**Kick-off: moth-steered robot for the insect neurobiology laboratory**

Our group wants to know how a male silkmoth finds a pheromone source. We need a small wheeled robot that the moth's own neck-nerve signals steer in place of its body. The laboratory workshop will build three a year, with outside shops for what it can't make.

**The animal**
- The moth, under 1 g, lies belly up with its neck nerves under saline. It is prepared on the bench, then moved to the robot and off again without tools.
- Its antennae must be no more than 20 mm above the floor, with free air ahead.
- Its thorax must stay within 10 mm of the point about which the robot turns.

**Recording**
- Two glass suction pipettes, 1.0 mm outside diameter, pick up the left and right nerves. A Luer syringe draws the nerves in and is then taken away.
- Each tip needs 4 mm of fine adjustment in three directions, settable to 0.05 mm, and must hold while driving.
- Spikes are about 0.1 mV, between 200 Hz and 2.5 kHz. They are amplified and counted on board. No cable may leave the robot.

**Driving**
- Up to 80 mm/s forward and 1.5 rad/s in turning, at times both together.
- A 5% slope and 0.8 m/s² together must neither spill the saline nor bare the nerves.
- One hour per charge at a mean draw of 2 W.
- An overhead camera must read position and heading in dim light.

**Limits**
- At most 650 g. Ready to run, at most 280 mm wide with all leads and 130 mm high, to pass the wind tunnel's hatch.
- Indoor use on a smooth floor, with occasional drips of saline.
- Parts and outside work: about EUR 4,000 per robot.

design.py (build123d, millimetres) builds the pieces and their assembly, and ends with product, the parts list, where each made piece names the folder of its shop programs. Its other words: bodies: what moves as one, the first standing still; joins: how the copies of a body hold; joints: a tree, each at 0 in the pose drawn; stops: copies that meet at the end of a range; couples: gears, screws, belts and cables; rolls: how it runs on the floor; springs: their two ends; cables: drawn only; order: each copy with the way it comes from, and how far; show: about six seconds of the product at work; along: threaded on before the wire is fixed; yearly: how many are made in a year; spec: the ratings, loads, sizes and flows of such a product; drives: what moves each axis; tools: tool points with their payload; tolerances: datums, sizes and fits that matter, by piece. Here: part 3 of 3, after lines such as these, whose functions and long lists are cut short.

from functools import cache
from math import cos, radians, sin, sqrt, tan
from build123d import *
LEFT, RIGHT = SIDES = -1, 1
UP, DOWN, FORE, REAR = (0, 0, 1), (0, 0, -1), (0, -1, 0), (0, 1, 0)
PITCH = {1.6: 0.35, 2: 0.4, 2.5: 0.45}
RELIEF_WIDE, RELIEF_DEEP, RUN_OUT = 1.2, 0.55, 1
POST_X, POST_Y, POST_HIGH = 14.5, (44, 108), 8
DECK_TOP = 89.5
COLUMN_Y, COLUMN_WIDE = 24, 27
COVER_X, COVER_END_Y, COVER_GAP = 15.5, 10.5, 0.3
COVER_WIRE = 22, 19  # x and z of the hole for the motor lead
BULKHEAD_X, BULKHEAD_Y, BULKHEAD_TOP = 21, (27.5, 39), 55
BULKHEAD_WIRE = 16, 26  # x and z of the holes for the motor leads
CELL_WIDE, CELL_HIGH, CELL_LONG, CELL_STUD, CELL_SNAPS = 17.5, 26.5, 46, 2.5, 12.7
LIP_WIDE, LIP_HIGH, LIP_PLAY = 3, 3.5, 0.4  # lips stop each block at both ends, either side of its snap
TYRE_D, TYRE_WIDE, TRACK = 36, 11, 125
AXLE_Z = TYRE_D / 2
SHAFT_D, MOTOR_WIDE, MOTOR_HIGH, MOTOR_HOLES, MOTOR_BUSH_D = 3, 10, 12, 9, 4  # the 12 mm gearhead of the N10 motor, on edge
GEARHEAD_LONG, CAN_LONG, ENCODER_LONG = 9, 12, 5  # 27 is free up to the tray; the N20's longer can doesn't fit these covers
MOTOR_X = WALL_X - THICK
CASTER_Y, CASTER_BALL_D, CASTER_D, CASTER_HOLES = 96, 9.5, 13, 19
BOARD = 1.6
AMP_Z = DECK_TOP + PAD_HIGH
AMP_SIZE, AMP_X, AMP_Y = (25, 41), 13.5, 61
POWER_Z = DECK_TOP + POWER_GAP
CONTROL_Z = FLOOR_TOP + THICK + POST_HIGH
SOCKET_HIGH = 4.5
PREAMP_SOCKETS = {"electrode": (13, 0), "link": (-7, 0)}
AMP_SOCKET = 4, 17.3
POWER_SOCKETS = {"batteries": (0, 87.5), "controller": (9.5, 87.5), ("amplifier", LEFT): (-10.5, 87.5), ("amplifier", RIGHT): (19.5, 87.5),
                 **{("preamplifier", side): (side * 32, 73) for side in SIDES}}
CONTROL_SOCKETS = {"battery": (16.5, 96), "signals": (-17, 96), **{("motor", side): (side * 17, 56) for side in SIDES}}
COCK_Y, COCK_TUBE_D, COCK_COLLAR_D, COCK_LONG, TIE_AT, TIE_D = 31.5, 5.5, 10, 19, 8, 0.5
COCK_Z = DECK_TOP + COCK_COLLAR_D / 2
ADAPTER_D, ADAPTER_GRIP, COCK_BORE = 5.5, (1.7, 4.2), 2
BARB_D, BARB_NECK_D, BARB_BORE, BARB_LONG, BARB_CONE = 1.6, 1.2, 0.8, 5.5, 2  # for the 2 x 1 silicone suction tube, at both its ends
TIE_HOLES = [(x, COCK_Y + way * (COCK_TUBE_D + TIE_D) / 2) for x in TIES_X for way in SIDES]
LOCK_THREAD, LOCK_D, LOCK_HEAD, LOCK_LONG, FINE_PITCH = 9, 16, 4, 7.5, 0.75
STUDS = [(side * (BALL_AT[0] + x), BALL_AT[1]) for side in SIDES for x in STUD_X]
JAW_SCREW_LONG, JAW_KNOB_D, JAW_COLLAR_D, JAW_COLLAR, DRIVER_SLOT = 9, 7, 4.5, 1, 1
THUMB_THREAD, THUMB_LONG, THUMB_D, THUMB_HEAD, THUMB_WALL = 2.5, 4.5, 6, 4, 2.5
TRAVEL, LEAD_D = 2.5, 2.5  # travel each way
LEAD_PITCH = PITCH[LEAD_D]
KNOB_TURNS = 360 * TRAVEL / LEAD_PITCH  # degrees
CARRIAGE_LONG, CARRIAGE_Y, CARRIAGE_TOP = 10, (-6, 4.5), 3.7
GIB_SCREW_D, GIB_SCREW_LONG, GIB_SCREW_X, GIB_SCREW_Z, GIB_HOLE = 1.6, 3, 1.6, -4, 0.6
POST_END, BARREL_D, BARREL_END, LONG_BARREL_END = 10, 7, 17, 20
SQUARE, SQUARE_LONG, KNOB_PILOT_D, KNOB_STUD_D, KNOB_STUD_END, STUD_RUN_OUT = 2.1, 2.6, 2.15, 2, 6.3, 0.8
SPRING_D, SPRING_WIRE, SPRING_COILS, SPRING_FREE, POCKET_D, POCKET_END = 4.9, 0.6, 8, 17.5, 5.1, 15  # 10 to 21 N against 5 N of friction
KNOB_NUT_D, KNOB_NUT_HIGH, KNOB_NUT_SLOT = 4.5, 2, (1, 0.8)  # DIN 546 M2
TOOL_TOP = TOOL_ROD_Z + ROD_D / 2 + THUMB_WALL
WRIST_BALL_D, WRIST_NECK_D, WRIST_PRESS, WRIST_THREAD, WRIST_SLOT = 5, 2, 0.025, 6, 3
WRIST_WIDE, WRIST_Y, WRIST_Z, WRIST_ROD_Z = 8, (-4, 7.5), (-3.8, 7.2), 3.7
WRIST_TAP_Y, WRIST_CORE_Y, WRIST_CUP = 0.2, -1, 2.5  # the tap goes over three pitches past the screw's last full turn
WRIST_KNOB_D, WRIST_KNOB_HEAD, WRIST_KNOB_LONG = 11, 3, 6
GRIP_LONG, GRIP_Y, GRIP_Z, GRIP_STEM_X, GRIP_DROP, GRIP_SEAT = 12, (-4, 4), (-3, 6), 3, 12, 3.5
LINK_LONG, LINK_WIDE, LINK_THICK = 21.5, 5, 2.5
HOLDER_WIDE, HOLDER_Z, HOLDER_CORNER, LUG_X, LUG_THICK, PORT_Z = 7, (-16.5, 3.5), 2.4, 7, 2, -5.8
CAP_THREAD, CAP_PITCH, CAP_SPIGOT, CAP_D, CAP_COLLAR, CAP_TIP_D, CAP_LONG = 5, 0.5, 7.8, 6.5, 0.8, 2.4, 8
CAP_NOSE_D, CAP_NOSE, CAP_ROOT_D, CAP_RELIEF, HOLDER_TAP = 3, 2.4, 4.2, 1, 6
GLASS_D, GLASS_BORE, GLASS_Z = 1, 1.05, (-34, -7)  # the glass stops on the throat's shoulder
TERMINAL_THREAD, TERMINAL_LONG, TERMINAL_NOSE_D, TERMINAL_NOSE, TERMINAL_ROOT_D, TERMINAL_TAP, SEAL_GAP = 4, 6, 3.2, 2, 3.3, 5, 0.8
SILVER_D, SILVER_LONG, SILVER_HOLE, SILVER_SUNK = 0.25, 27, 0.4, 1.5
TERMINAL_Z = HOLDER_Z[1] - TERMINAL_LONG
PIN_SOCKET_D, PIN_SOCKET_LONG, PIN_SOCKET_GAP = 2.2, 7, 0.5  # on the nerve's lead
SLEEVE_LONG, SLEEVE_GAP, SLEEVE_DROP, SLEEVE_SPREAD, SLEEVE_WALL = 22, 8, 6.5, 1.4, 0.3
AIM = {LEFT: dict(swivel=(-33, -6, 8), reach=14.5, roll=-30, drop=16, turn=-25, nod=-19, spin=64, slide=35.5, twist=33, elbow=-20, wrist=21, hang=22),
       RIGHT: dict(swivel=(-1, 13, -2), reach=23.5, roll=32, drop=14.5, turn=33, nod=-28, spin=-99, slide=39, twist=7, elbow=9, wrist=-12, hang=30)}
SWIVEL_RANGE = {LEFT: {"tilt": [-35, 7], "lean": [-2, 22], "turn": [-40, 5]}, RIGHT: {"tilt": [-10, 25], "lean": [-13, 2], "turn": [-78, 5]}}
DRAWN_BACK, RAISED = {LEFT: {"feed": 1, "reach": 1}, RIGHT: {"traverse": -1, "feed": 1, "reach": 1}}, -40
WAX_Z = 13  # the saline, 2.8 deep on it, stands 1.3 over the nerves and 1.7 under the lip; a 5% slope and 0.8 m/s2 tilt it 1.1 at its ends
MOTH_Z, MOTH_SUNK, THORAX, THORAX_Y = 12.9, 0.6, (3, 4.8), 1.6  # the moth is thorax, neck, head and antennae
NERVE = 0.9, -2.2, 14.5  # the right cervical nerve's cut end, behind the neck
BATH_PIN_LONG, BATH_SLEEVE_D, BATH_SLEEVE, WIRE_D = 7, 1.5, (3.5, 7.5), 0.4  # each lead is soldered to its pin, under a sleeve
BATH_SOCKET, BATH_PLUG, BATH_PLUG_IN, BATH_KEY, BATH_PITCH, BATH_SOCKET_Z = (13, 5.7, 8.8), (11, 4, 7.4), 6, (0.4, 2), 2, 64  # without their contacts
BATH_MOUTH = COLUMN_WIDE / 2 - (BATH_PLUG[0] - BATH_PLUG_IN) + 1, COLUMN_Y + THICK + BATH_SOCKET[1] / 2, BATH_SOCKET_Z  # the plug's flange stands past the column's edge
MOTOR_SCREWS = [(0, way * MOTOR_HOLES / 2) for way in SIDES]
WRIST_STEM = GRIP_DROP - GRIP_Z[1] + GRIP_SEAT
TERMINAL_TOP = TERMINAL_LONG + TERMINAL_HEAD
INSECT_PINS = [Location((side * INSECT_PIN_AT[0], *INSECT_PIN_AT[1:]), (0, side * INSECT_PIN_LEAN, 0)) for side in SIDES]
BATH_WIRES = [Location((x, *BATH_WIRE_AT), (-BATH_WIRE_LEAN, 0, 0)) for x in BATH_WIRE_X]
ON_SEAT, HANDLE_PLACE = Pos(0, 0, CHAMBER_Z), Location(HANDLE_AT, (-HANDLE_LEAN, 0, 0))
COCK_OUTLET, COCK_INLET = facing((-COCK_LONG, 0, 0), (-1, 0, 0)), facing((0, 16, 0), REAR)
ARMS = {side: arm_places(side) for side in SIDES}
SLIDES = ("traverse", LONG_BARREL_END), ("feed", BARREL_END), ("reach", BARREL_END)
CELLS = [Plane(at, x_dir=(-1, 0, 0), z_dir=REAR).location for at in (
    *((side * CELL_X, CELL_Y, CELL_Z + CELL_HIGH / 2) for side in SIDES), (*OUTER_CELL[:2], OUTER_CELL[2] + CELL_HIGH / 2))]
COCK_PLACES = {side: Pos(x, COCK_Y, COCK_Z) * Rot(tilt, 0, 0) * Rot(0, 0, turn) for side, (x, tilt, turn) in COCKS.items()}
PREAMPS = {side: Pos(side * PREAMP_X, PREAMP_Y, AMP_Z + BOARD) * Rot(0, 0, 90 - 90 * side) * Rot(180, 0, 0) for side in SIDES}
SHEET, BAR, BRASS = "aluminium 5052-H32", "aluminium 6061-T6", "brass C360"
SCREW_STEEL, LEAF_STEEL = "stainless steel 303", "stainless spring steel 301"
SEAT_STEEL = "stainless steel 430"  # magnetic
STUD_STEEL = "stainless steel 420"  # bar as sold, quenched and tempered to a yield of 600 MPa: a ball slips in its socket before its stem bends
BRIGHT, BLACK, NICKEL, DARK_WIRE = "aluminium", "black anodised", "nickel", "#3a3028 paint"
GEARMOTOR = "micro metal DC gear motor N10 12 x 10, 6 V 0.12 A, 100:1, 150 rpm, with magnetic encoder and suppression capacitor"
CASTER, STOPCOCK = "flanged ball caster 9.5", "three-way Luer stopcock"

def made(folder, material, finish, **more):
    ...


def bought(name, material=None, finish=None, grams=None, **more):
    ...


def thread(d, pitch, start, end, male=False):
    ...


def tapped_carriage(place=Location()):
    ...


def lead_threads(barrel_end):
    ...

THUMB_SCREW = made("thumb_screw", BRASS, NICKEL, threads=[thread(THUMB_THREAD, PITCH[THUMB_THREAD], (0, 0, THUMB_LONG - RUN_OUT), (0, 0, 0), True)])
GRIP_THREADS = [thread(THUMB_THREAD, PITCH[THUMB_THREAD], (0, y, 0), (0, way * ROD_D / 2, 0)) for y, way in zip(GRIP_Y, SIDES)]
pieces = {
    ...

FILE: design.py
    "Tool slide": made("tool_slide", BAR, BLACK, threads=[*tapped_carriage(), thread(THUMB_THREAD, PITCH[THUMB_THREAD], (0, 0, TOOL_TOP), (0, 0, TOOL_TOP - THUMB_WALL))]),
    "Slide knob": made("slide_knob", BRASS, NICKEL),
    "Slide spring": made("slide_spring", "spring steel", "blackened steel"),
    "Lead screw": made("lead_screw", SCREW_STEEL, "stainless steel", threads=lead_threads(BARREL_END)),
    "Long lead screw": made("long_lead_screw", SCREW_STEEL, "stainless steel", threads=lead_threads(LONG_BARREL_END)),
    "Gib": made("gib", LEAF_STEEL, "stainless steel", flexible=True),
    "Mount thumb screw": made("mount_thumb_screw", BRASS, NICKEL, threads=[thread(THUMB_THREAD, PITCH[THUMB_THREAD], (0, 0, JAW_SCREW_LONG - RUN_OUT), (0, 0, 0), True)]),
    "Tool thumb screw": THUMB_SCREW, "Electrode thumb screw": THUMB_SCREW, "Knuckle screw": THUMB_SCREW,
    "Wrist socket": made("wrist_socket", BRASS, NICKEL, threads=[thread(WRIST_THREAD, FINE_PITCH, (0, WRIST_Y[1], 0), (0, WRIST_TAP_Y, 0))]),
    "Wrist ball": made("wrist_ball", STUD_STEEL, "stainless steel"),
    "Wrist screw": made("wrist_screw", BRASS, NICKEL, threads=[thread(WRIST_THREAD, FINE_PITCH, (0, 0, WRIST_KNOB_LONG - RELIEF_WIDE), (0, 0, 0), True)]),
    "Black electrode clamp": made("electrode_clamp", BAR, BLACK, threads=GRIP_THREADS),
    "Bright electrode clamp": made("electrode_clamp", BAR, BRIGHT, threads=GRIP_THREADS),
    "Electrode rod": made("electrode_rod", "stainless steel 304", "stainless steel"),
    "Electrode link": made("electrode_link", BAR, BLACK, threads=[thread(THUMB_THREAD, PITCH[THUMB_THREAD], (way * LINK_LONG / 2, 0, 0), (way * LINK_LONG / 2, 0, LINK_THICK)) for way in SIDES]),
    "Electrode holder": made("electrode_holder", "acrylic", "clear", threads=[thread(CAP_THREAD, CAP_PITCH, (0, 0, HOLDER_Z[0]), (0, 0, HOLDER_Z[0] + HOLDER_TAP)),
                                                                              thread(TERMINAL_THREAD, CAP_PITCH, (0, 0, HOLDER_Z[1]), (0, 0, HOLDER_Z[1] - TERMINAL_TAP))]),
    "Wire terminal": made("wire_terminal", BRASS, NICKEL, threads=[thread(TERMINAL_THREAD, CAP_PITCH, (0, 0, TERMINAL_LONG - CAP_RELIEF), (0, 0, TERMINAL_NOSE), True)]),
    "Electrode cap": made("electrode_cap", "acrylic", "clear", threads=[thread(CAP_THREAD, CAP_PITCH, (0, 0, CAP_RELIEF), (0, 0, CAP_SPIGOT - CAP_NOSE), True)]),
    "Seat plate": made("seat_plate", SEAT_STEEL, "white paint"),
    "Chamber": made("chamber", "resin", "#4a5fb4 plastic"),
    "Preamplifier board": made("preamplifier_board", "FR4", "#9aa38c plastic"),
    "Main amplifier board": made("main_amplifier_board", "FR4", "#9aa38c plastic"),
    "Power board": made("power_board", "FR4", "#a8996e plastic"),
    "Controller board": made("controller_board", "FR4", "green plastic"),
    "Battery": bought("NiMH battery 6HR61 8.4 V 0.2 Ah", "steel", "#d8641c plastic", 42, inside="#1c5a48 plastic"),
    "Battery snap": bought("9 V battery snap with leads", "PVC", "black plastic", 1.5),
    "Battery strap": bought("elastic tape 7 x 0.4", "fabric", "#2f6b45 fabric", 0.3),
    "Gearmotor": bought(GEARMOTOR, "steel", "steel", 9, threads=[thread(1.6, PITCH[1.6], (x, y, 0), (x, y, -2.8)) for x, y in MOTOR_SCREWS]),
    "Gearmotor shaft": bought(GEARMOTOR, "steel", "steel", 1),
    "Grommet": bought("split rubber grommet 6 x 3 for 1 mm sheet", "rubber", "black rubber", 0.15),
    "Tyre": bought("model tyre 36 x 11", "rubber", "black rubber", 7),
    "Caster housing": bought(CASTER, "acetal (POM)", "black plastic", 1.5),
    "Caster ball": bought(CASTER, "steel", "steel", 3.5),
    "Marker lamp": bought("red LED 5 mm 2 V 10 mA on a 6 mm spacer", "acrylic", "#c01820 plastic", 0.4),
    "Stopcock body": bought(STOPCOCK, "PC", "#e6e8e2 plastic", 2),
    "Stopcock plug": bought(STOPCOCK, "HDPE", "#9fe0c8 plastic", 1),
    "Luer adapter": bought("male Luer to barb adapter for 1 mm bore tube", "PP", "#e6e8e2 plastic", 0.15),
    "Tie wire": bought("soft tie wire 0.5", "copper", DARK_WIRE, 0.05),
    "Mount rod": bought("ground stainless shaft 3 x 55", "stainless steel", "stainless steel"),
    "Tool rod": bought("ground stainless shaft 3 x 30", "stainless steel", "stainless steel"),
    "Stop pin": bought("spring pin ISO 8752 1.5 x 5", "spring steel", "blackened steel"),
    "Gib screw": bought("cone-point set screw ISO 4027 M1.6 x 3", "steel", "blackened steel", threads=[thread(GIB_SCREW_D, PITCH[GIB_SCREW_D], (0, 0, GIB_SCREW_LONG), (0, 0, GIB_SCREW_D / 2), True)]),
    "Knob nut": bought("slotted round nut DIN 546 M2", "brass", NICKEL, threads=[thread(KNOB_STUD_D, PITCH[KNOB_STUD_D], (0, 0, 0), (0, 0, KNOB_NUT_HIGH))]),
    "Test pin": bought("turned test pin 1 x 5", "brass", "brass"),
    "Black lead tape": bought("PVC insulating tape", "PVC", "black plastic", 0.3),
    "Yellow lead tape": bought("PVC insulating tape, yellow", "PVC", "#e0d018 plastic", 0.3),
    "Electrode gasket": bought("ORING 1x1"), "Terminal gasket": bought("ORING 1x1"),
    "Glass electrode": bought("borosilicate suction pipette 1.0 x 0.75, pulled and fire-polished", "glass", "clear", 0.02),
    "Silver wire": bought("Ag/AgCl wire 0.25", "copper", "silver"),
    "Nerve lead socket": bought("sleeved crimp socket for a 1 mm pin", "brass", "white plastic", 0.1),
    "Suction port": bought("stainless barbed nipple 1.6 x 8", "stainless steel", "stainless steel"),
    "Seat dowel": bought("ISO2338 2x4", finish="stainless steel"),
    "Chamber magnet": bought("MAGNET 4x2"),
    "Chamber handle": bought("ball-headed stainless pin 1 x 20", "stainless steel", "stainless steel"),
    "Bath wire": bought("Ag/AgCl wire 0.4 on a 1 mm pin", "copper", "silver"),
    "Bath sleeve": bought("heat-shrink sleeve 1.5 x 4", "PVC", "white plastic", 0.01),
    "Bath socket": bought("keyed three-way wire-to-wire socket, 2 mm pitch", "PA6", "white plastic", 0.5),
    "Bath plug": bought("keyed three-way wire-to-wire plug, 2 mm pitch", "PA6", "white plastic", 0.3),
    "Wax bed": bought("dental wax", "wax", "#7a8fd0 plastic", 0.3),
    "Wax dam": bought("dental wax", "wax", "#7a8fd0 plastic", 0.01),
    "Moth": bought("male silkmoth, prepared", "felt", "#d9b48a plastic", 0.2, prop=True),
    "Insect pin": bought("stainless insect pin 0.4", "stainless steel", "stainless steel", 0.01),
    "Standoff": bought("hexagon standoff M2 x 8", "brass", "brass", threads=[thread(2, PITCH[2], (0, 0, 0), (0, 0, POST_HIGH))]),
    "Low spacer": bought("nylon spacer 4 x 2.2 x 2", "PA6", "black plastic"),
    "High spacer": bought("nylon spacer 4 x 2.2 x 5", "PA6", "black plastic"),
    "Motor screw": bought("ISO7045 M1.6x3"),
    "Front bracket screw": bought("ISO7045 M2x14", finish="brass"),
    "Rear bracket screw": bought("ISO7045 M2x8", finish="brass"),
    "Wheel screw": bought("ISO4762 M2x10", finish="stainless steel"),
    "Hub set screw": bought("ISO4026 M2.5x3"), "Clamp set screw": bought("ISO4026 M2.5x3"),
    "Standoff screw": bought("ISO7045 M2x6"), "Controller screw": bought("ISO7045 M2x6"), "Frame screw": bought("ISO7045 M2x5"),
    "Column screw": bought("ISO7045 M2.5x8"), "Column nut": bought("CLINCH M2.5"),
    "Power board screw": bought("ISO7045 M2x10"),
    "Amplifier screw": bought("ISO7045 M2x14"),
    "Socket stud": bought("ROD M2x8", finish="brass"),
    "Frame nut": bought("ISO4032 M2"), "Deck nut": bought("ISO4032 M2"),
    "Bracket nut": bought("ISO4032 M2", finish="brass"), "Socket nut": bought("ISO4032 M2", finish="brass"),
}

COVERS = "Left motor cover-1", "Right motor cover-1"
HANDS = {LEFT: "left", RIGHT: "right"}
SHADES = {LEFT: ("Black electrode clamp-1", "Black lead tape-1"), RIGHT: ("Bright electrode clamp-1", "Yellow lead tape-1")}


def named(piece, *numbers):
    return [f"{piece}-{number}" for number in numbers]


def spot(place, x=0, y=0, z=0):
    return [round(v, 4) for v in (place * Pos(x, y, z)).position]


def way(place, x=0, y=0, z=0):
    return [round(v, 6) for v in (place * Pos(x, y, z)).position - place.position]


def put(copies, come_from, travel):
    return {"put": [copies] if isinstance(copies, str) else copies, "from": list(come_from), "travel": travel}


def laid(copies, how):
    return {"put": [copies] if isinstance(copies, str) else copies, "in_place": how}


def bolted(screws, nuts, head, travel=10):
    return [put(screws, head, travel), put(nuts, [-v for v in head], 6)]


def frame_bolts(head, *numbers):
    return bolted(named("Frame screw", *numbers), named("Frame nut", *numbers), head)


bodies = {"frame": ["Chassis-1"], "caster ball": ["Caster ball-1"]}
joints = [{"name": "caster", "type": "ball", "on": "frame", "moves": "caster ball", "at": [0, CASTER_Y, CASTER_BALL_D / 2], "axis": UP, "slack": True}]
joins, stops, couples, springs, drives = [], [], [], [], []

tools = [{"on": "Chamber-1", "at": [0, THORAX_Y, WAX_Z], "payload_kg": 0.001}]  # the moth
drive_steps, wheel_steps, socket_steps, arm_steps = [], [], [], []

for n, side in enumerate(SIDES, 1):
    hand, arm, (grip, tape), out = HANDS[side], ARMS[side], SHADES[side], (side, 0, 0)
    inward, pair = (-side, 0, 0), (2 * n - 1, 2 * n)

    def own(*kinds):
        return [f"{kind}-{n}" for kind in kinds]

    bodies[f"{hand} wheel"] = own("Gearmotor shaft", "Hub", "Hub set screw", "Rim", "Tyre", "Wheel screw")
    joints.append({"name": f"{hand} wheel", "type": "hinge", "on": "frame", "moves": f"{hand} wheel", "at": [side * TRACK / 2, 0, AXLE_Z], "axis": [1, 0, 0]})
    drives.append({"joint": f"{hand} wheel", "by": own("Gearmotor", "Gearmotor shaft"), "rated": 0.02, "peak": 0.08, "speed": 900})
    joins.append([*own("Tyre", "Rim"), "press"])
    locked = [own("Wheel screw", "Hub"), own("Hub set screw", "Hub"), *([bolt, *own("Gearmotor")] for bolt in named("Motor screw", *pair)),
              *(list(both) for both in zip(own("Front bracket screw", "Rear bracket screw"), named("Bracket nut", *pair)))]
    joins += [[*both, "glue"] for both in locked]  # flats carry the torque; "glue" is a thread-locker that a key or driver undoes
    drive_steps += [{"group": f"{hand} drive", "steps": [{"put": own("Motor bracket")}, put(own("Gearmotor", "Gearmotor shaft"), inward, 15), put(named("Motor screw", *pair), out, 6),
                                                          put(own("Front bracket screw", "Rear bracket screw"), inward, 28)]},
                    {"put": [f"@{hand} drive"], "path": [[-side * 12, 0, 0], [0, 0, 30]]}, put(named("Bracket nut", *pair), out, 12)]
    wheel_steps += [put(own("Hub"), out, 12), put(own("Hub set screw"), UP, 4),
                    {"group": f"{hand} wheel", "steps": [{"put": own("Rim")}, put(own("Tyre"), out, 14)]}, put(f"@{hand} wheel", out, 14), put(own("Wheel screw"), out, 12)]

    # Stopcock: as drawn the syringe's port is open to the tube; at -90 and at -180 the tube is shut off from it
    cock = COCK_PLACES[side]
    bodies[f"{hand} plug"] = own("Stopcock plug")
    joints.append({"name": f"{hand} stopcock", "type": "hinge", "on": "frame", "moves": f"{hand} plug", "at": spot(cock), "axis": way(cock, z=1), "range": [-180, 0], "holds_by": own("Stopcock plug", "Stopcock body")})
    joins += [[tie, piece, "tie"] for tie in named("Tie wire", *pair) for piece in (*own("Stopcock body"), "Column and beam-1")]
    joins.append([*own("Luer adapter", "Stopcock body"), "press"])

    # Swivel
    bodies[f"{hand} mount"] = own("Ball stud", "Rod clamp", "Clamp set screw", "Mount thumb screw", "Mount rod", "Slide base")
    joints.append({"name": f"{hand} swivel", "type": "ball", "on": "frame", "moves": f"{hand} mount", "at": spot(arm["ball"]), "axis": [1, 0, 0],
                   "range": SWIVEL_RANGE[side], "holds_by": own("Lock screw", "Ball stud"),
                   "after": {**{f"{hand} {name} knob": end * KNOB_TURNS for name, end in DRAWN_BACK[side].items()}, f"{HANDS[-side]} swivel.turn": RAISED}})
    stem = Vector(way(arm["stud"], z=1))
    upright = {"at": spot(arm["ball"]), "axis": list(stem.cross(Vector(out)).normalized()), "angle": stem.get_angle(Vector(out))}
    socket_steps += [{"group": f"{hand} swivel", "steps": [{"put": own("Ball socket")}, {**put(own("Ball stud"), inward, 40), "turn": upright},
                                                            put(own("Lock screw"), inward, 14), put(named("Socket stud", *pair), UP, 8)]},
                     put(f"@{hand} swivel", DOWN, 10), put(named("Socket nut", *pair), UP, 6)]

    # Slides, each on the carriage of the one before
    rails = own("Slide base", "Cross slide", "Corner slide", "Tool slide")
    below, fitted = f"{hand} mount", []
    for k, (name, end) in enumerate(SLIDES):
        place, slide, knob = arm[name], f"{hand} {name}", f"{hand} {name} knob"
        number, carriage = 3 * n + k - 2, arm["carriages"][k]
        pin, coil, dial, dial_nut, gib = (f"{kind}-{number}" for kind in ("Stop pin", "Slide spring", "Slide knob", "Knob nut", "Gib"))
        spindle = f"Lead screw-{2 * n + k - 2}" if k else f"Long lead screw-{n}"
        gib_screws = named("Gib screw", 2 * number - 1, 2 * number)
        bodies[below] += [coil, pin]
        bodies[slide], bodies[knob] = [rails[k + 1], gib, *gib_screws], [dial, spindle, dial_nut]
        joints += [{"name": slide, "type": "slide", "on": below, "moves": slide, "at": spot(place), "axis": way(place, x=1), "range": [-TRAVEL, TRAVEL]},
                   {"name": knob, "type": "hinge", "on": below, "moves": knob, "at": spot(place, end), "axis": way(place, x=-1), "range": [-KNOB_TURNS, KNOB_TURNS]}]
        couples.append({"follows": slide, "drive": knob, "ratio": LEAD_PITCH / 360, "between": [rails[k + 1], spindle]})
        stops += [{"joint": slide, "at": limit, "between": [rails[k + 1], stop]} for limit, stop in ((-TRAVEL, pin), (TRAVEL, rails[k]))]
        springs.append({"copy": coil, "from": [slide, spot(place, CARRIAGE_LONG / 2)], "to": [below, spot(place, POCKET_END)]})
        joins += [[pin, rails[k], "press"], *([bolt, rails[k + 1], "glue"] for bolt in gib_screws)]  # "glue" is thread-locker
        fitted.append([put(spindle, way(place, x=-1), 36), put(dial, way(place, x=1), 8), put(dial_nut, way(place, x=1), 5),
                       put(coil, way(place, x=-1), 24), put(f"@{hand} corner" if name == "feed" else rails[k + 1], way(place, x=-1), 18),
                       put(gib, way(place, x=-1), 14), put(gib_screws, way(carriage, y=-1), 4), put(pin, way(place, z=1), 6)])
        below = slide
    bench = [{"put": own("Slide base")}, put(own("Mount rod"), way(arm["traverse"], z=-1), 6), *fitted[0],
             {"group": f"{hand} corner", "steps": [{"put": own("Corner slide")}, *fitted[2]]}, *fitted[1]]

    bodies[below] += [grip, tape, *named("Knuckle screw", *pair), *own(
        "Tool thumb screw", "Tool rod", "Wrist socket", "Wrist ball", "Wrist screw", "Electrode thumb screw", "Electrode rod", "Electrode link",
        "Electrode holder", "Electrode gasket", "Electrode cap", "Glass electrode", "Terminal gasket", "Wire terminal", "Silver wire", "Nerve lead socket", "Suction port")]
    joins += [[*own("Mount rod", "Slide base"), "press"], [*own("Mount rod", "Rod clamp"), "clamp"], [*own("Tool rod", "Wrist socket"), "press"], [*own("Wrist ball"), grip, "press"], [tape, *own("Electrode rod"), "glue"],
              [*own("Glass electrode", "Electrode gasket"), "press"], [*own("Suction port", "Electrode holder"), "glue"],
              [*own("Silver wire", "Wire terminal"), "solder"], [*own("Nerve lead socket", "Wire terminal"), "press"]]
    tools.append({"on": f"Glass electrode-{n}", "at": spot(arm["holder"], z=GLASS_Z[0]), "payload_kg": 0.001})  # it holds only a nerve
    holder, front = arm["holder"], way(arm["eye"], y=-1)
    plumb = {"at": spot(arm["wrist"]), "axis": way(arm["wrist"], x=1), "angle": -AIM[side]["nod"]}
    arm_steps += [
        put(own("Rod clamp"), way(arm["stud"], z=1), 12), put(own("Clamp set screw"), way(arm["clamp"], y=1), 5),
        {"group": f"{hand} grip", "steps": [{"put": [grip]}, put(own("Wrist ball"), way(arm["stem"], z=1), 8)]},  # pressed before the ball goes into its brass socket
        {"group": f"{hand} wrist", "steps": [{"put": own("Wrist socket")}, put(own("Tool rod"), way(arm["wrist"], z=1), 6), {**put(f"@{hand} grip", way(arm["wrist"], y=1), 16), "turn": plumb},
                                              put(own("Wrist screw"), way(arm["wrist"], y=1), 8)]},
        {"group": f"{hand} manipulator", "steps": [*bench, put(f"@{hand} wrist", way(arm["wrist"], z=-1), 32), put(own("Tool thumb screw"), way(arm["reach"], z=1), 6),
                                                    put(own("Electrode rod"), way(arm["rod"], x=-1), 25), put(own("Electrode thumb screw"), way(arm["grip screw"], z=1), 6),
                                                    put(own("Electrode link"), [-v for v in front], 6), put(f"Knuckle screw-{2 * n - 1}", front, 6), laid(tape, "wound")]},
        put(f"@{hand} manipulator", way(arm["traverse"], z=1), 60), put(own("Mount thumb screw"), way(arm["clamp"], z=1), 12),
        {"group": f"{hand} wire", "steps": [{"put": own("Wire terminal")}, put(own("Silver wire"), way(holder, z=-1), 3)]},
        {"group": f"{hand} electrode", "steps": [{"put": own("Electrode holder")}, put(own("Suction port"), way(holder, x=1), 5), put(own("Terminal gasket"), way(holder, z=1), 10), put(f"@{hand} wire", way(holder, z=1), 35),
                                                  put(own("Electrode gasket"), way(holder, z=-1), 25), put(own("Glass electrode"), way(holder, z=-1), 25), put(own("Electrode cap"), way(holder, z=-1), 25)]},
        {"put": [f"@{hand} electrode"], "path": [way(arm["eye"], y=-1.8), [0, 0, 3], [0, -60, 20]]}, put(f"Knuckle screw-{2 * n}", front, 4), put(own("Nerve lead socket"), way(holder, z=1), 6)]

for n, seat in enumerate(("Battery shelf-1", "Battery shelf-2", "Battery bracket-1"), 1):
    joins += [[f"Battery strap-{n}", f"Battery-{n}", "tie"], [f"Battery strap-{n}", seat, "tie"], [f"Battery snap-{n}", f"Battery-{n}", "press"]]
joins += [*([lamp, "Power board-1", "solder"] for lamp in named("Marker lamp", 1, 2, 3)), *([f"Test pin-{n}", f"Preamplifier board-{(n + 1) // 2}", "solder"] for n in (1, 2, 3, 4)),
          *([nut, "Column and beam-1", "press"] for nut in named("Column nut", 1, 2)),
          ["Seat plate-1", "Moth tray-1", "glue"], *([dowel, "Seat plate-1", "press"] for dowel in named("Seat dowel", 1, 2)), ["Chamber magnet-1", "Seat plate-1", "magnet"],
          *([piece, "Chamber-1", "glue"] for piece in ("Chamber magnet-1", "Chamber handle-1", *named("Bath wire", 1, 2, 3))),
          *([f"Bath sleeve-{n}", f"Bath wire-{n}", "press"] for n in (1, 2, 3)), ["Bath socket-1", "Column and beam-1", "glue"], ["Bath plug-1", "Bath socket-1", "press"]]
joins += [["Wax bed-1", "Chamber-1", "glue"], ["Wax dam-1", "Chamber-1", "glue"],  # melted wax sticks to the cup
          ["Moth-1", "Wax bed-1", "rests"], *([pin, "Wax bed-1", "press"] for pin in named("Insect pin", 1, 2))]  # the moth lies in its hollow, with both pins through its thorax

order = [
    {"put": ["Chassis-1"]}, *drive_steps,
    *(step for n, cover in enumerate(COVERS, 1) for step in ({"group": cover, "steps": [{"put": [cover]}, put(f"Grommet-{n}", REAR, 5)]}, put(f"@{cover}", UP, 25))),
    *frame_bolts(DOWN, 1, 2, 3, 4),
    put(named("Battery shelf", 1, 2), UP, 25), *frame_bolts(DOWN, 5, 6, 7, 8),
    put("Battery bracket-1", (1, 0, 0), 15), *frame_bolts((1, 0, 0), 9, 10),
    put(["Caster housing-1", "Caster ball-1"], DOWN, 15), *frame_bolts(DOWN, 11, 12),
    put(["Left cheek-1", "Right cheek-1"], UP, 25), *bolted(named("Standoff screw", 1, 2, 3, 4), named("Standoff", 1, 2, 3, 4), DOWN),
    {"put": ["Controller board-1"], "path": [[0, 0, 2], [0, 80, 0]]}, put(named("Controller screw", 1, 2, 3, 4), UP, 8),
    put("Moth tray-1", UP, 25),  # both motor leads are plugged in before this, while the controller lies open from above
    {"group": "bulkhead", "steps": [{"put": ["Bulkhead-1"]}, put(named("Grommet", 3, 4), REAR, 5)]}, put("@bulkhead", UP, 85),
    {"group": "column", "steps": [{"put": ["Column and beam-1"]}, put(named("Column nut", 1, 2), UP, 3), put("Screen-1", FORE, 5), *frame_bolts(FORE, 13), put("Bath socket-1", REAR, 5)]}, put("@column", UP, 85),
    put(named("Column screw", 1, 2), DOWN, 10), *frame_bolts(UP, 14, 15),
    put(named("Low spacer", 1, 2, 3, 4), UP, 5),
    {"group": "power board", "steps": [{"put": ["Power board-1"]}, put(named("Marker lamp", 1, 2, 3), UP, 5)]}, put("@power board", UP, 10),
    *bolted(named("Power board screw", 1, 2), named("Deck nut", 1, 2), UP, 12), put(named("High spacer", 1, 2), UP, 8), put(named("Board pad", 1, 2, 3, 4), UP, 10),
    *(step for n in (1, 2) for step in ({"group": f"preamplifier {n}", "steps": [{"put": [f"Preamplifier board-{n}"]}, put(named("Test pin", 2 * n - 1, 2 * n), UP, 4)]}, put(f"@preamplifier {n}", UP, 15))),
    put(named("Main amplifier board", 1, 2), UP, 15), *bolted(named("Amplifier screw", *range(1, 11)), named("Deck nut", *range(7, 13)), UP, 16),
    {"put": named("Deck nut", 4, 5), "path": [[0, 0, -10], [0, 75, 0]]}, *({"put": [f"Deck nut-{n}"], "path": [[0, 0, -10], [side * 45, 0, 0]]} for n, side in zip((3, 6), SIDES)),
    *(put([f"Stopcock body-{n}", f"Stopcock plug-{n}"], (0, -0.6, 0.8), 20) for n in (1, 2)), laid(named("Tie wire", 1, 2, 3, 4), "tied"),
    *socket_steps, *(put(f"Luer adapter-{n}", (side, 0, 0), 10) for n, side in enumerate(SIDES, 1)),
    {"put": named("Battery", 1, 2, 3), "path": [[0, 0, LIP_HIGH + 1], [0, 55, 0]]}, put(named("Battery snap", 1, 2, 3), REAR, 8), laid(named("Battery strap", 1, 2, 3), "tied"),
    *wheel_steps,
    {"group": "seat", "steps": [{"put": ["Seat plate-1"]}, put(named("Seat dowel", 1, 2), UP, 5)]}, put("@seat", UP, 25),
    {"group": "chamber", "steps": [{"put": ["Chamber-1"]}, put("Chamber magnet-1", DOWN, 4), put("Chamber handle-1", way(HANDLE_PLACE, z=1), 8), put(named("Bath wire", 1, 2, 3), way(BATH_WIRES[0], z=1), 12),
                                   put(named("Bath sleeve", 1, 2, 3), way(BATH_WIRES[0], z=1), 4),
                                   laid("Wax bed-1", "poured"), put("Moth-1", UP, 12), *(put(f"Insect pin-{n}", way(place, z=1), 8) for n, place in enumerate(INSECT_PINS, 1)), laid("Wax dam-1", "poured")]},
    put("@chamber", UP, 25), put("Bath plug-1", (1, 0, 0), 10), *arm_steps]


def cable(d, finish, *points, start=None, end=None):
    """A smooth run through points: (x, y, z) on the frame, or (body, (x, y, z)), or (body, (x, y, z), direction)."""
    points = [p if isinstance(p[0], str) else ("frame", p) for p in points]
    at = [Vector(p[1]) for p in points]
    chords = [(b - a).normalized() for a, b in zip(at, at[1:])]
    ways = [start or chords[0], *(a + b for a, b in zip(chords, chords[1:])), end or chords[-1]]
    return {"d": d, "finish": finish, "through": [[p[0], list(p[1]), [round(v, 3) for v in Vector(p[2] if len(p) > 2 else w).normalized()]] for p, w in zip(points, ways)]}


def battery_leads(*points, apart, socket, pins):
    """Red and black, side by side from a snap to their pins of a socket."""
    return [cable(1.6, finish, *(tuple(Vector(p) + Vector(apart) * half) for p in points), tuple(Vector(socket) + Vector(pin)), start=REAR, end=DOWN)
            for finish, half, pin in zip(("red plastic", "black plastic"), (-0.5, 0.5), pins)]


def arch(low, high):
    """A ribbon's way up out of the lower socket, over, and down into the higher."""
    foot, across = Vector(*low[:2], high[2]), Vector(*high[:2]) - Vector(*low[:2])
    return ("frame", low, UP), ("frame", tuple(foot), UP), ("frame", tuple(foot + across / 2 + Vector(UP) * across.length / 3), tuple(across)), ("frame", high, DOWN)


def s_bend(body, start, end, heading):
    """The turning point of two like arcs between parallel ends."""
    chord, heading = (Vector(end) - Vector(start)).normalized(), Vector(heading)
    return body, tuple((Vector(start) + Vector(end)) / 2), tuple(chord * 2 * chord.dot(heading) - heading)


def whipping(x, d, quarters, along=1):
    """Turns of wire round a tube on the beam, from its top forward."""
    r = (d + WIRE_D) / 2
    return [(x + along * k * WHIPPING_PITCH / 4, COCK_Y - r * sin(radians(90 * k)), COCK_Z + r * cos(radians(90 * k))) for k in range(quarters + 1)]


def on_power(name):
    return (*POWER_SOCKETS[name], POWER_Z + BOARD + SOCKET_HIGH)


def on_controller(name):
    return (*CONTROL_SOCKETS[name], CONTROL_Z + BOARD + SOCKET_HIGH)


# Supply rails
#   +8.4 V and -8.4 V, 20 mA: Battery-1 and Battery-2 in series, grounded between them > power board (two 0.1 A fuses, switch) > amplifiers and the three marker lamps in series
#   8.4 V, 0.25 A at rated torque, 1.1 A at most: Battery-3 > controller (1.5 A fuse, reverse diode, main switch) > DRV8848, pulsed to 6 V
#   3.3 V, 0.07 A: the controller's regulator > signal controller, radio and both encoders (7 mA each); it feeds no motor
# Motors, each with its encoder: one bridge of the DRV8848 (1 A, limited to 0.5) and one quadrature input, by a six-core lead of AWG 28 with a JST ZH plug
# Electrodes: two cores of the grey screened lead, one from the pipette's wire and one from that side's reference wire in the saline
#   > preamplifier (x 19.5) > power board > main amplifier (x 0 to 500, 150 Hz to 3.2 kHz) > power board > 12-bit converter; a third silver wire grounds the saline to the right screen
#   The three wires in the saline go by the keyed bath plug, the only thing to undo before the chamber comes out
# Stop: the main switch cuts the drives; the watchdog, or a word by radio, puts the bridges to sleep
# The two grounds meet only in the signal lead, and the frame is earthed at one screw of the controller
# A whipping binds braid and tube on the adapter's barb, and ends under a nut of the beam
BRAID, GREY, RED_CORE, CLEAR_TUBE = "#cfcabc fabric", "#b4b2aa plastic", "#c8402a plastic", "#dfe3e6 plastic"
BRAID_LOOPS = {LEFT: [(-54, COCK_Y, COCK_Z), (-62, 33.5, 94.5), (-71, 38, 92), (-83, 44, 82), (-93, 41, 69), (-99, 33, 53), (-104, 21, 40), (-107, 3, 38), (-99, -12, 41), (-86, -19, 47), (-68, -21, 55)],
               RIGHT: [(45, COCK_Y, COCK_Z), (62, 33, 95), (79, 31, 93), (98, 20, 87), (118, 4, 79), (127, -10, 67), (126, -23, 51), (112, -30, 40), (89, -31, 38), (65, -26, 47)]}
LEAD_LOOPS = {LEFT: [(-68, 50, 85), (-84, 41, 79), (-97, 30, 70), (-105, 13, 62), (-104, -3, 56), (-94, -14, 54), (-80, -20, 56), (-63, -20, 62)],
              RIGHT: [(68, 46, 87), (83, 34, 80), (96, 17, 66), (104, 2, 52), (100, -16, 45), (84, -26, 48), (68, -25, 53)]}
BRAID_D, WHIPPING_PITCH = 4, 1.4
WHIPPINGS = {LEFT: (48.7, 13, (STUDS[1][0] - 2.8, STUDS[1][1] - 1)), RIGHT: (35.5, 25, (STUDS[2][0] - 2, STUDS[2][1] - 1))}  # where each begins, its quarter turns, and its end under a nut
COCK_WHIPPINGS = (-16, 13), (-2.2, 15)  # where each begins, and its quarter turns; a loop of the wire joins them in front of the collars
# The wire also crosses over each stopcock at the root of its syringe port; the points are about the cock's plug
LASHINGS = {LEFT: ([(-8, 3, 0), (-4.5, 3.4, 1.8), (-1.5, 4.4, 3.5), (1.5, 4.3, 4.6), (5, 1.5, 4.6), (8, -2, 2.6)], [(8, 3, 0), (4.5, 3.6, 1.8), (1.5, 4.7, 3.5), (-1.5, 4.7, 4.2), (-5, 2.5, 3.6), (-8, 1, 3.2)]),
            RIGHT: ([(8, 0, 3.2), (5, 2.8, 2.8), (2.3, 5, 2.8), (0, 6.2, 3.5), (-2.8, 6.8, 2.3), (-8, 3, -0.5)],)}
# The leads from the arms hang in loops and go round the column's edge to the bath socket: they stay slack through the whole range of swivels and slides
BATH_RUNS = ([(-21, 11, 58), (-23, 11, 48), (-26, 12, 39), (-23, 18, 34), (-19, 22, 39), (-18, 24, 51), (-16, 27, 61), (-10, 28.4, 66)],
             [(32, 6, 54), (37, 3, 46), (42, 3, 38), (38, 9, 32), (29, 16, 36), (21, 22, 45), (15, 28, 53), (2, 29, 56), (-7, 28.5, 58.5)],
             [(33, 7, 55), (39, 5, 47), (44, 6, 39), (40, 12, 34), (31, 18, 38), (22, 24, 45), (15, 30, 52), (1, 30.5, 54), (-9.5, 29, 58.5)])
BATH_WAYS = 1, -1, 0  # each lead's place in socket and plug
BATH_TAILS = ([(-2.5, 20.5, 29), (6, 21.5, 35), (15, 22, 45), (20, 25.5, 56), (20.5, 28.4, 63)],
              [(6.5, 20.5, 29), (12, 21, 35), (17, 21.5, 45), (21, 24.5, 54), (19.5, 28, 60)],
              [(4.2, 20.5, 29), (10, 21.5, 35), (16, 21.5, 45), (20.5, 25, 55), (20.5, 28.2, 61.5)])  # from the chamber to its plug
SNAPS = [spot(cell, z=CELL_LONG + CELL_STUD + 2) for cell in CELLS]
cables = [
    *battery_leads(SNAPS[0], (-32, 91, 42), (-31, 95, 57), (-30, 96, 73), (-28.5, 96, 87), (-23, 93, 99), (-14, 89, 103), (-6.5, 87.5, 103),
                   apart=(-0.4, 1.6, 0), socket=on_power("batteries"), pins=((-3, 0), (-1, 0))),
    *battery_leads(SNAPS[1], (26, 92, 39), (5, 98, 43), (-17, 100, 54), (-25, 100, 72), (-25.5, 100, 87), (-20, 96.5, 98), (-11, 92.5, 102.5), (-2.5, 89.5, 103),
                   apart=(0, 1.7, 0), socket=on_power("batteries"), pins=((1, 0), (3, 0))),
    *battery_leads(SNAPS[2], (49, 90, 29), (35, 96, 33), (22, 96, 33), apart=(1.2, 1.2, 0), socket=on_controller("battery"), pins=((0, -1), (0, 1))),
    cable(1.2, "black plastic", on_power("controller"), (7, 91, 101), (1, 95, 99), (-9, 98, 88), (-15, 96, 60), on_controller("signals"), start=UP, end=DOWN)]
for n, side in enumerate(SIDES, 1):
    arm, body, preamp = ARMS[side], f"{HANDS[side]} reach", PREAMPS[side]
    tape, holder, inboard, mouth = arm["tape"], arm["holder"], way(arm["tape"], x=-side), SLEEVE_LONG / 2

    def taped(along, aside, below=SLEEVE_DROP):
        return body, spot(tape, side * along, aside, -below), inboard

    tube_out, lead_out, port = taped(-mouth, -SLEEVE_SPREAD), taped(-mouth, SLEEVE_SPREAD), spot(arm["port"], z=BARB_LONG)
    socket_top = TERMINAL_Z + TERMINAL_TOP + PIN_SOCKET_GAP + PIN_SOCKET_LONG
    whip_x, quarters, whip_end = WHIPPINGS[side]
    braid_end = taped(mouth + 9, -SLEEVE_SPREAD - 1, SLEEVE_DROP + 2.5)[:2]
    cables += [
        cable(2, RED_CORE, (side * (MOTOR_X - GEARHEAD_LONG - CAN_LONG), MOTOR_WIDE / 2 + 0.5, AXLE_Z), ("frame", (side * COVER_WIRE[0], COVER_END_Y, COVER_WIRE[1]), (0, 1, 0.2)), (side * 19, 24, 22.5),
              ("frame", (side * BULKHEAD_WIRE[0], BULKHEAD_Y[1], BULKHEAD_WIRE[1]), (0, 1, 0.25)), (side * 17, 49, 29), on_controller(("motor", side)), end=(0, 0.3, -1)),
        cable(0.8, GREY, *arch(on_power(("amplifier", side)), (side * AMP_X + AMP_SOCKET[0], AMP_Y + AMP_SOCKET[1], AMP_Z + BOARD + SOCKET_HIGH))),
        cable(1.2, RED_CORE, spot(preamp, *PREAMP_SOCKETS["link"], BOARD + SOCKET_HIGH), (side * 39, 54, 88.5), (side * 42, 62, 91), (side * 41.5, 68, 98), (side * 36.5, 71.5, 102),
              on_power(("preamplifier", side)), start=DOWN, end=DOWN),
        cable(BRAID_D, BRAID, spot(COCK_PLACES[side] * COCK_OUTLET, z=ADAPTER_GRIP[1]), *BRAID_LOOPS[side], braid_end, start=(side, 0, 0)),
        cable(2, CLEAR_TUBE, braid_end, taped(mouth, -SLEEVE_SPREAD), tube_out, s_bend(body, tube_out[1], port, inboard), (body, port, way(holder, x=-1)),
              (body, spot(arm["port"])), end=way(holder, x=-1)),
        cable(2.8, GREY, spot(preamp, *PREAMP_SOCKETS["electrode"], BOARD + SOCKET_HIGH), *LEAD_LOOPS[side], taped(mouth + 14, SLEEVE_SPREAD + 0.5, SLEEVE_DROP + 1)[:2],
              taped(mouth, SLEEVE_SPREAD), lead_out, start=(side, 0, -1)),
        cable(0.7, "white plastic", lead_out, (body, spot(holder, 9, side * 6, socket_top + 2)), (body, spot(holder, 4, side * 4, socket_top + 6)), (body, spot(holder, 0.5, side * 0.5, socket_top + 4)),
              (body, spot(holder, z=socket_top)), end=way(holder, z=-1)),
        cable(WIRE_D, DARK_WIRE, *whipping(side * whip_x, BRAID_D, quarters, side), (*whip_end, DECK_TOP + WIRE_D), start=FORE)]
for pin, run, tail, place, side, aside in zip(BATH_WIRES, BATH_RUNS, BATH_TAILS, BATH_WAYS, (LEFT, RIGHT, RIGHT), (0, -0.5, 0.5)):
    tape, contact = ARMS[side]["tape"], Pos(BATH_MOUTH) * Pos(0, 0, place * BATH_PITCH)
    lead_end = spot(tape, -side * SLEEVE_LONG / 2, SLEEVE_SPREAD + aside, -SLEEVE_DROP)
    cables += [cable(0.6, "white plastic", (f"{HANDS[side]} reach", lead_end), *run, spot(contact, -BATH_SOCKET[0]), start=way(tape, x=-side), end=(1, 0, 0)),
               cable(0.6, "white plastic", spot(pin, z=BATH_PIN_LONG - 1), ("frame", spot(pin, z=BATH_SLEEVE[1]), way(pin, z=1)), *tail, spot(contact, BATH_PLUG[0] - BATH_PLUG_IN), end=(-1, 0, 0))]
first, second = (whipping(x, COCK_TUBE_D, quarters) for x, quarters in COCK_WHIPPINGS)
cables += [cable(WIRE_D, DARK_WIRE, *first, (-9.5, COLUMN_Y + 2, DECK_TOP + 1.5), (-3, COLUMN_Y + 1.5, DECK_TOP + 1), (TIE_HOLES[4][0], TIE_HOLES[4][1], DECK_TOP + WIRE_D), start=FORE),
           cable(WIRE_D, DARK_WIRE, *second, start=FORE),
           *(cable(WIRE_D, DARK_WIRE, *(spot(COCK_PLACES[side], *point) for point in run)) for side in SIDES for run in LASHINGS[side])]


def on_nerve(side):
    """The turn of each knob that brings this side's tip to its nerve."""
    arm = ARMS[side]
    gap = Vector(side * NERVE[0], *NERVE[1:]) - Vector(spot(arm["holder"], z=GLASS_Z[0]))
    return {f"{HANDS[side]} {name} knob": round(gap.dot(Vector(way(arm[name], x=1))) * 360 / LEAD_PITCH) for name, _ in SLIDES}


show = [{"move": {f"{hand} feed knob": KNOB_TURNS for hand in HANDS.values()}, "seconds": 0.8},  # electrodes clear of the moth
        {"move": {**on_nerve(LEFT), **on_nerve(RIGHT)}, "seconds": 1.6},  # tips on the nerves, which a syringe draws in through the open stopcocks
        {"move": {f"{hand} stopcock": -90 for hand in HANDS.values()}, "seconds": 0.6},  # shut: the suction is held
        {"light": True, "seconds": 0.2},
        {"move": {"roll": 220}, "seconds": 2.8}]

flows = [flow for side, hand in HANDS.items() for flow in (
    {"of": "air", "bar": 0.5, "in": spot(COCK_PLACES[side], y=14), "out": spot(COCK_PLACES[side], 1 - COCK_LONG), "open": {f"{hand} stopcock": 0}, "shut": {f"{hand} stopcock": -90}, "bore": 1.5},
    {"of": "air", "bar": 0.5, "in": spot(COCK_PLACES[side], y=14), "out": spot(COCK_PLACES[side] * COCK_OUTLET, z=ADAPTER_GRIP[1] + BARB_LONG - 0.5), "bore": 0.6},
    {"of": "air", "bar": 0.5, "in": spot(ARMS[side]["port"], z=BARB_LONG - 0.5), "out": spot(ARMS[side]["terminal"], z=SILVER_SUNK - SILVER_LONG - 1), "bore": 0.2})]

product = {
    "name": "Insect-controlled wheeled mobile robot", "yearly": 3,
    "pieces": pieces, "bodies": bodies, "joins": joins, "joints": joints, "stops": stops, "couples": couples, "springs": springs,
    "drives": drives, "tools": tools, "cables": cables, "order": order,
    "rolls": {"along": FORE, "wheels": [["left wheel", "Tyre-1"], ["right wheel", "Tyre-2"], ["caster.tilt", "Caster ball-1"]]},
    "show": show,
    # Each electrode arm hangs on its wrist ball's pressed stem alone: the stem is ground
    "tolerances": {"Wrist ball": {"features": [{"at": [(WRIST_NECK_D + WRIST_PRESS) / 2, 0, WRIST_STEM - GRIP_SEAT / 2], "size": "h6", "ra": 0.8}]}},
    "spec": {"grams": 520, "run_hours": 1, "watts": 2, "flows": flows},
}
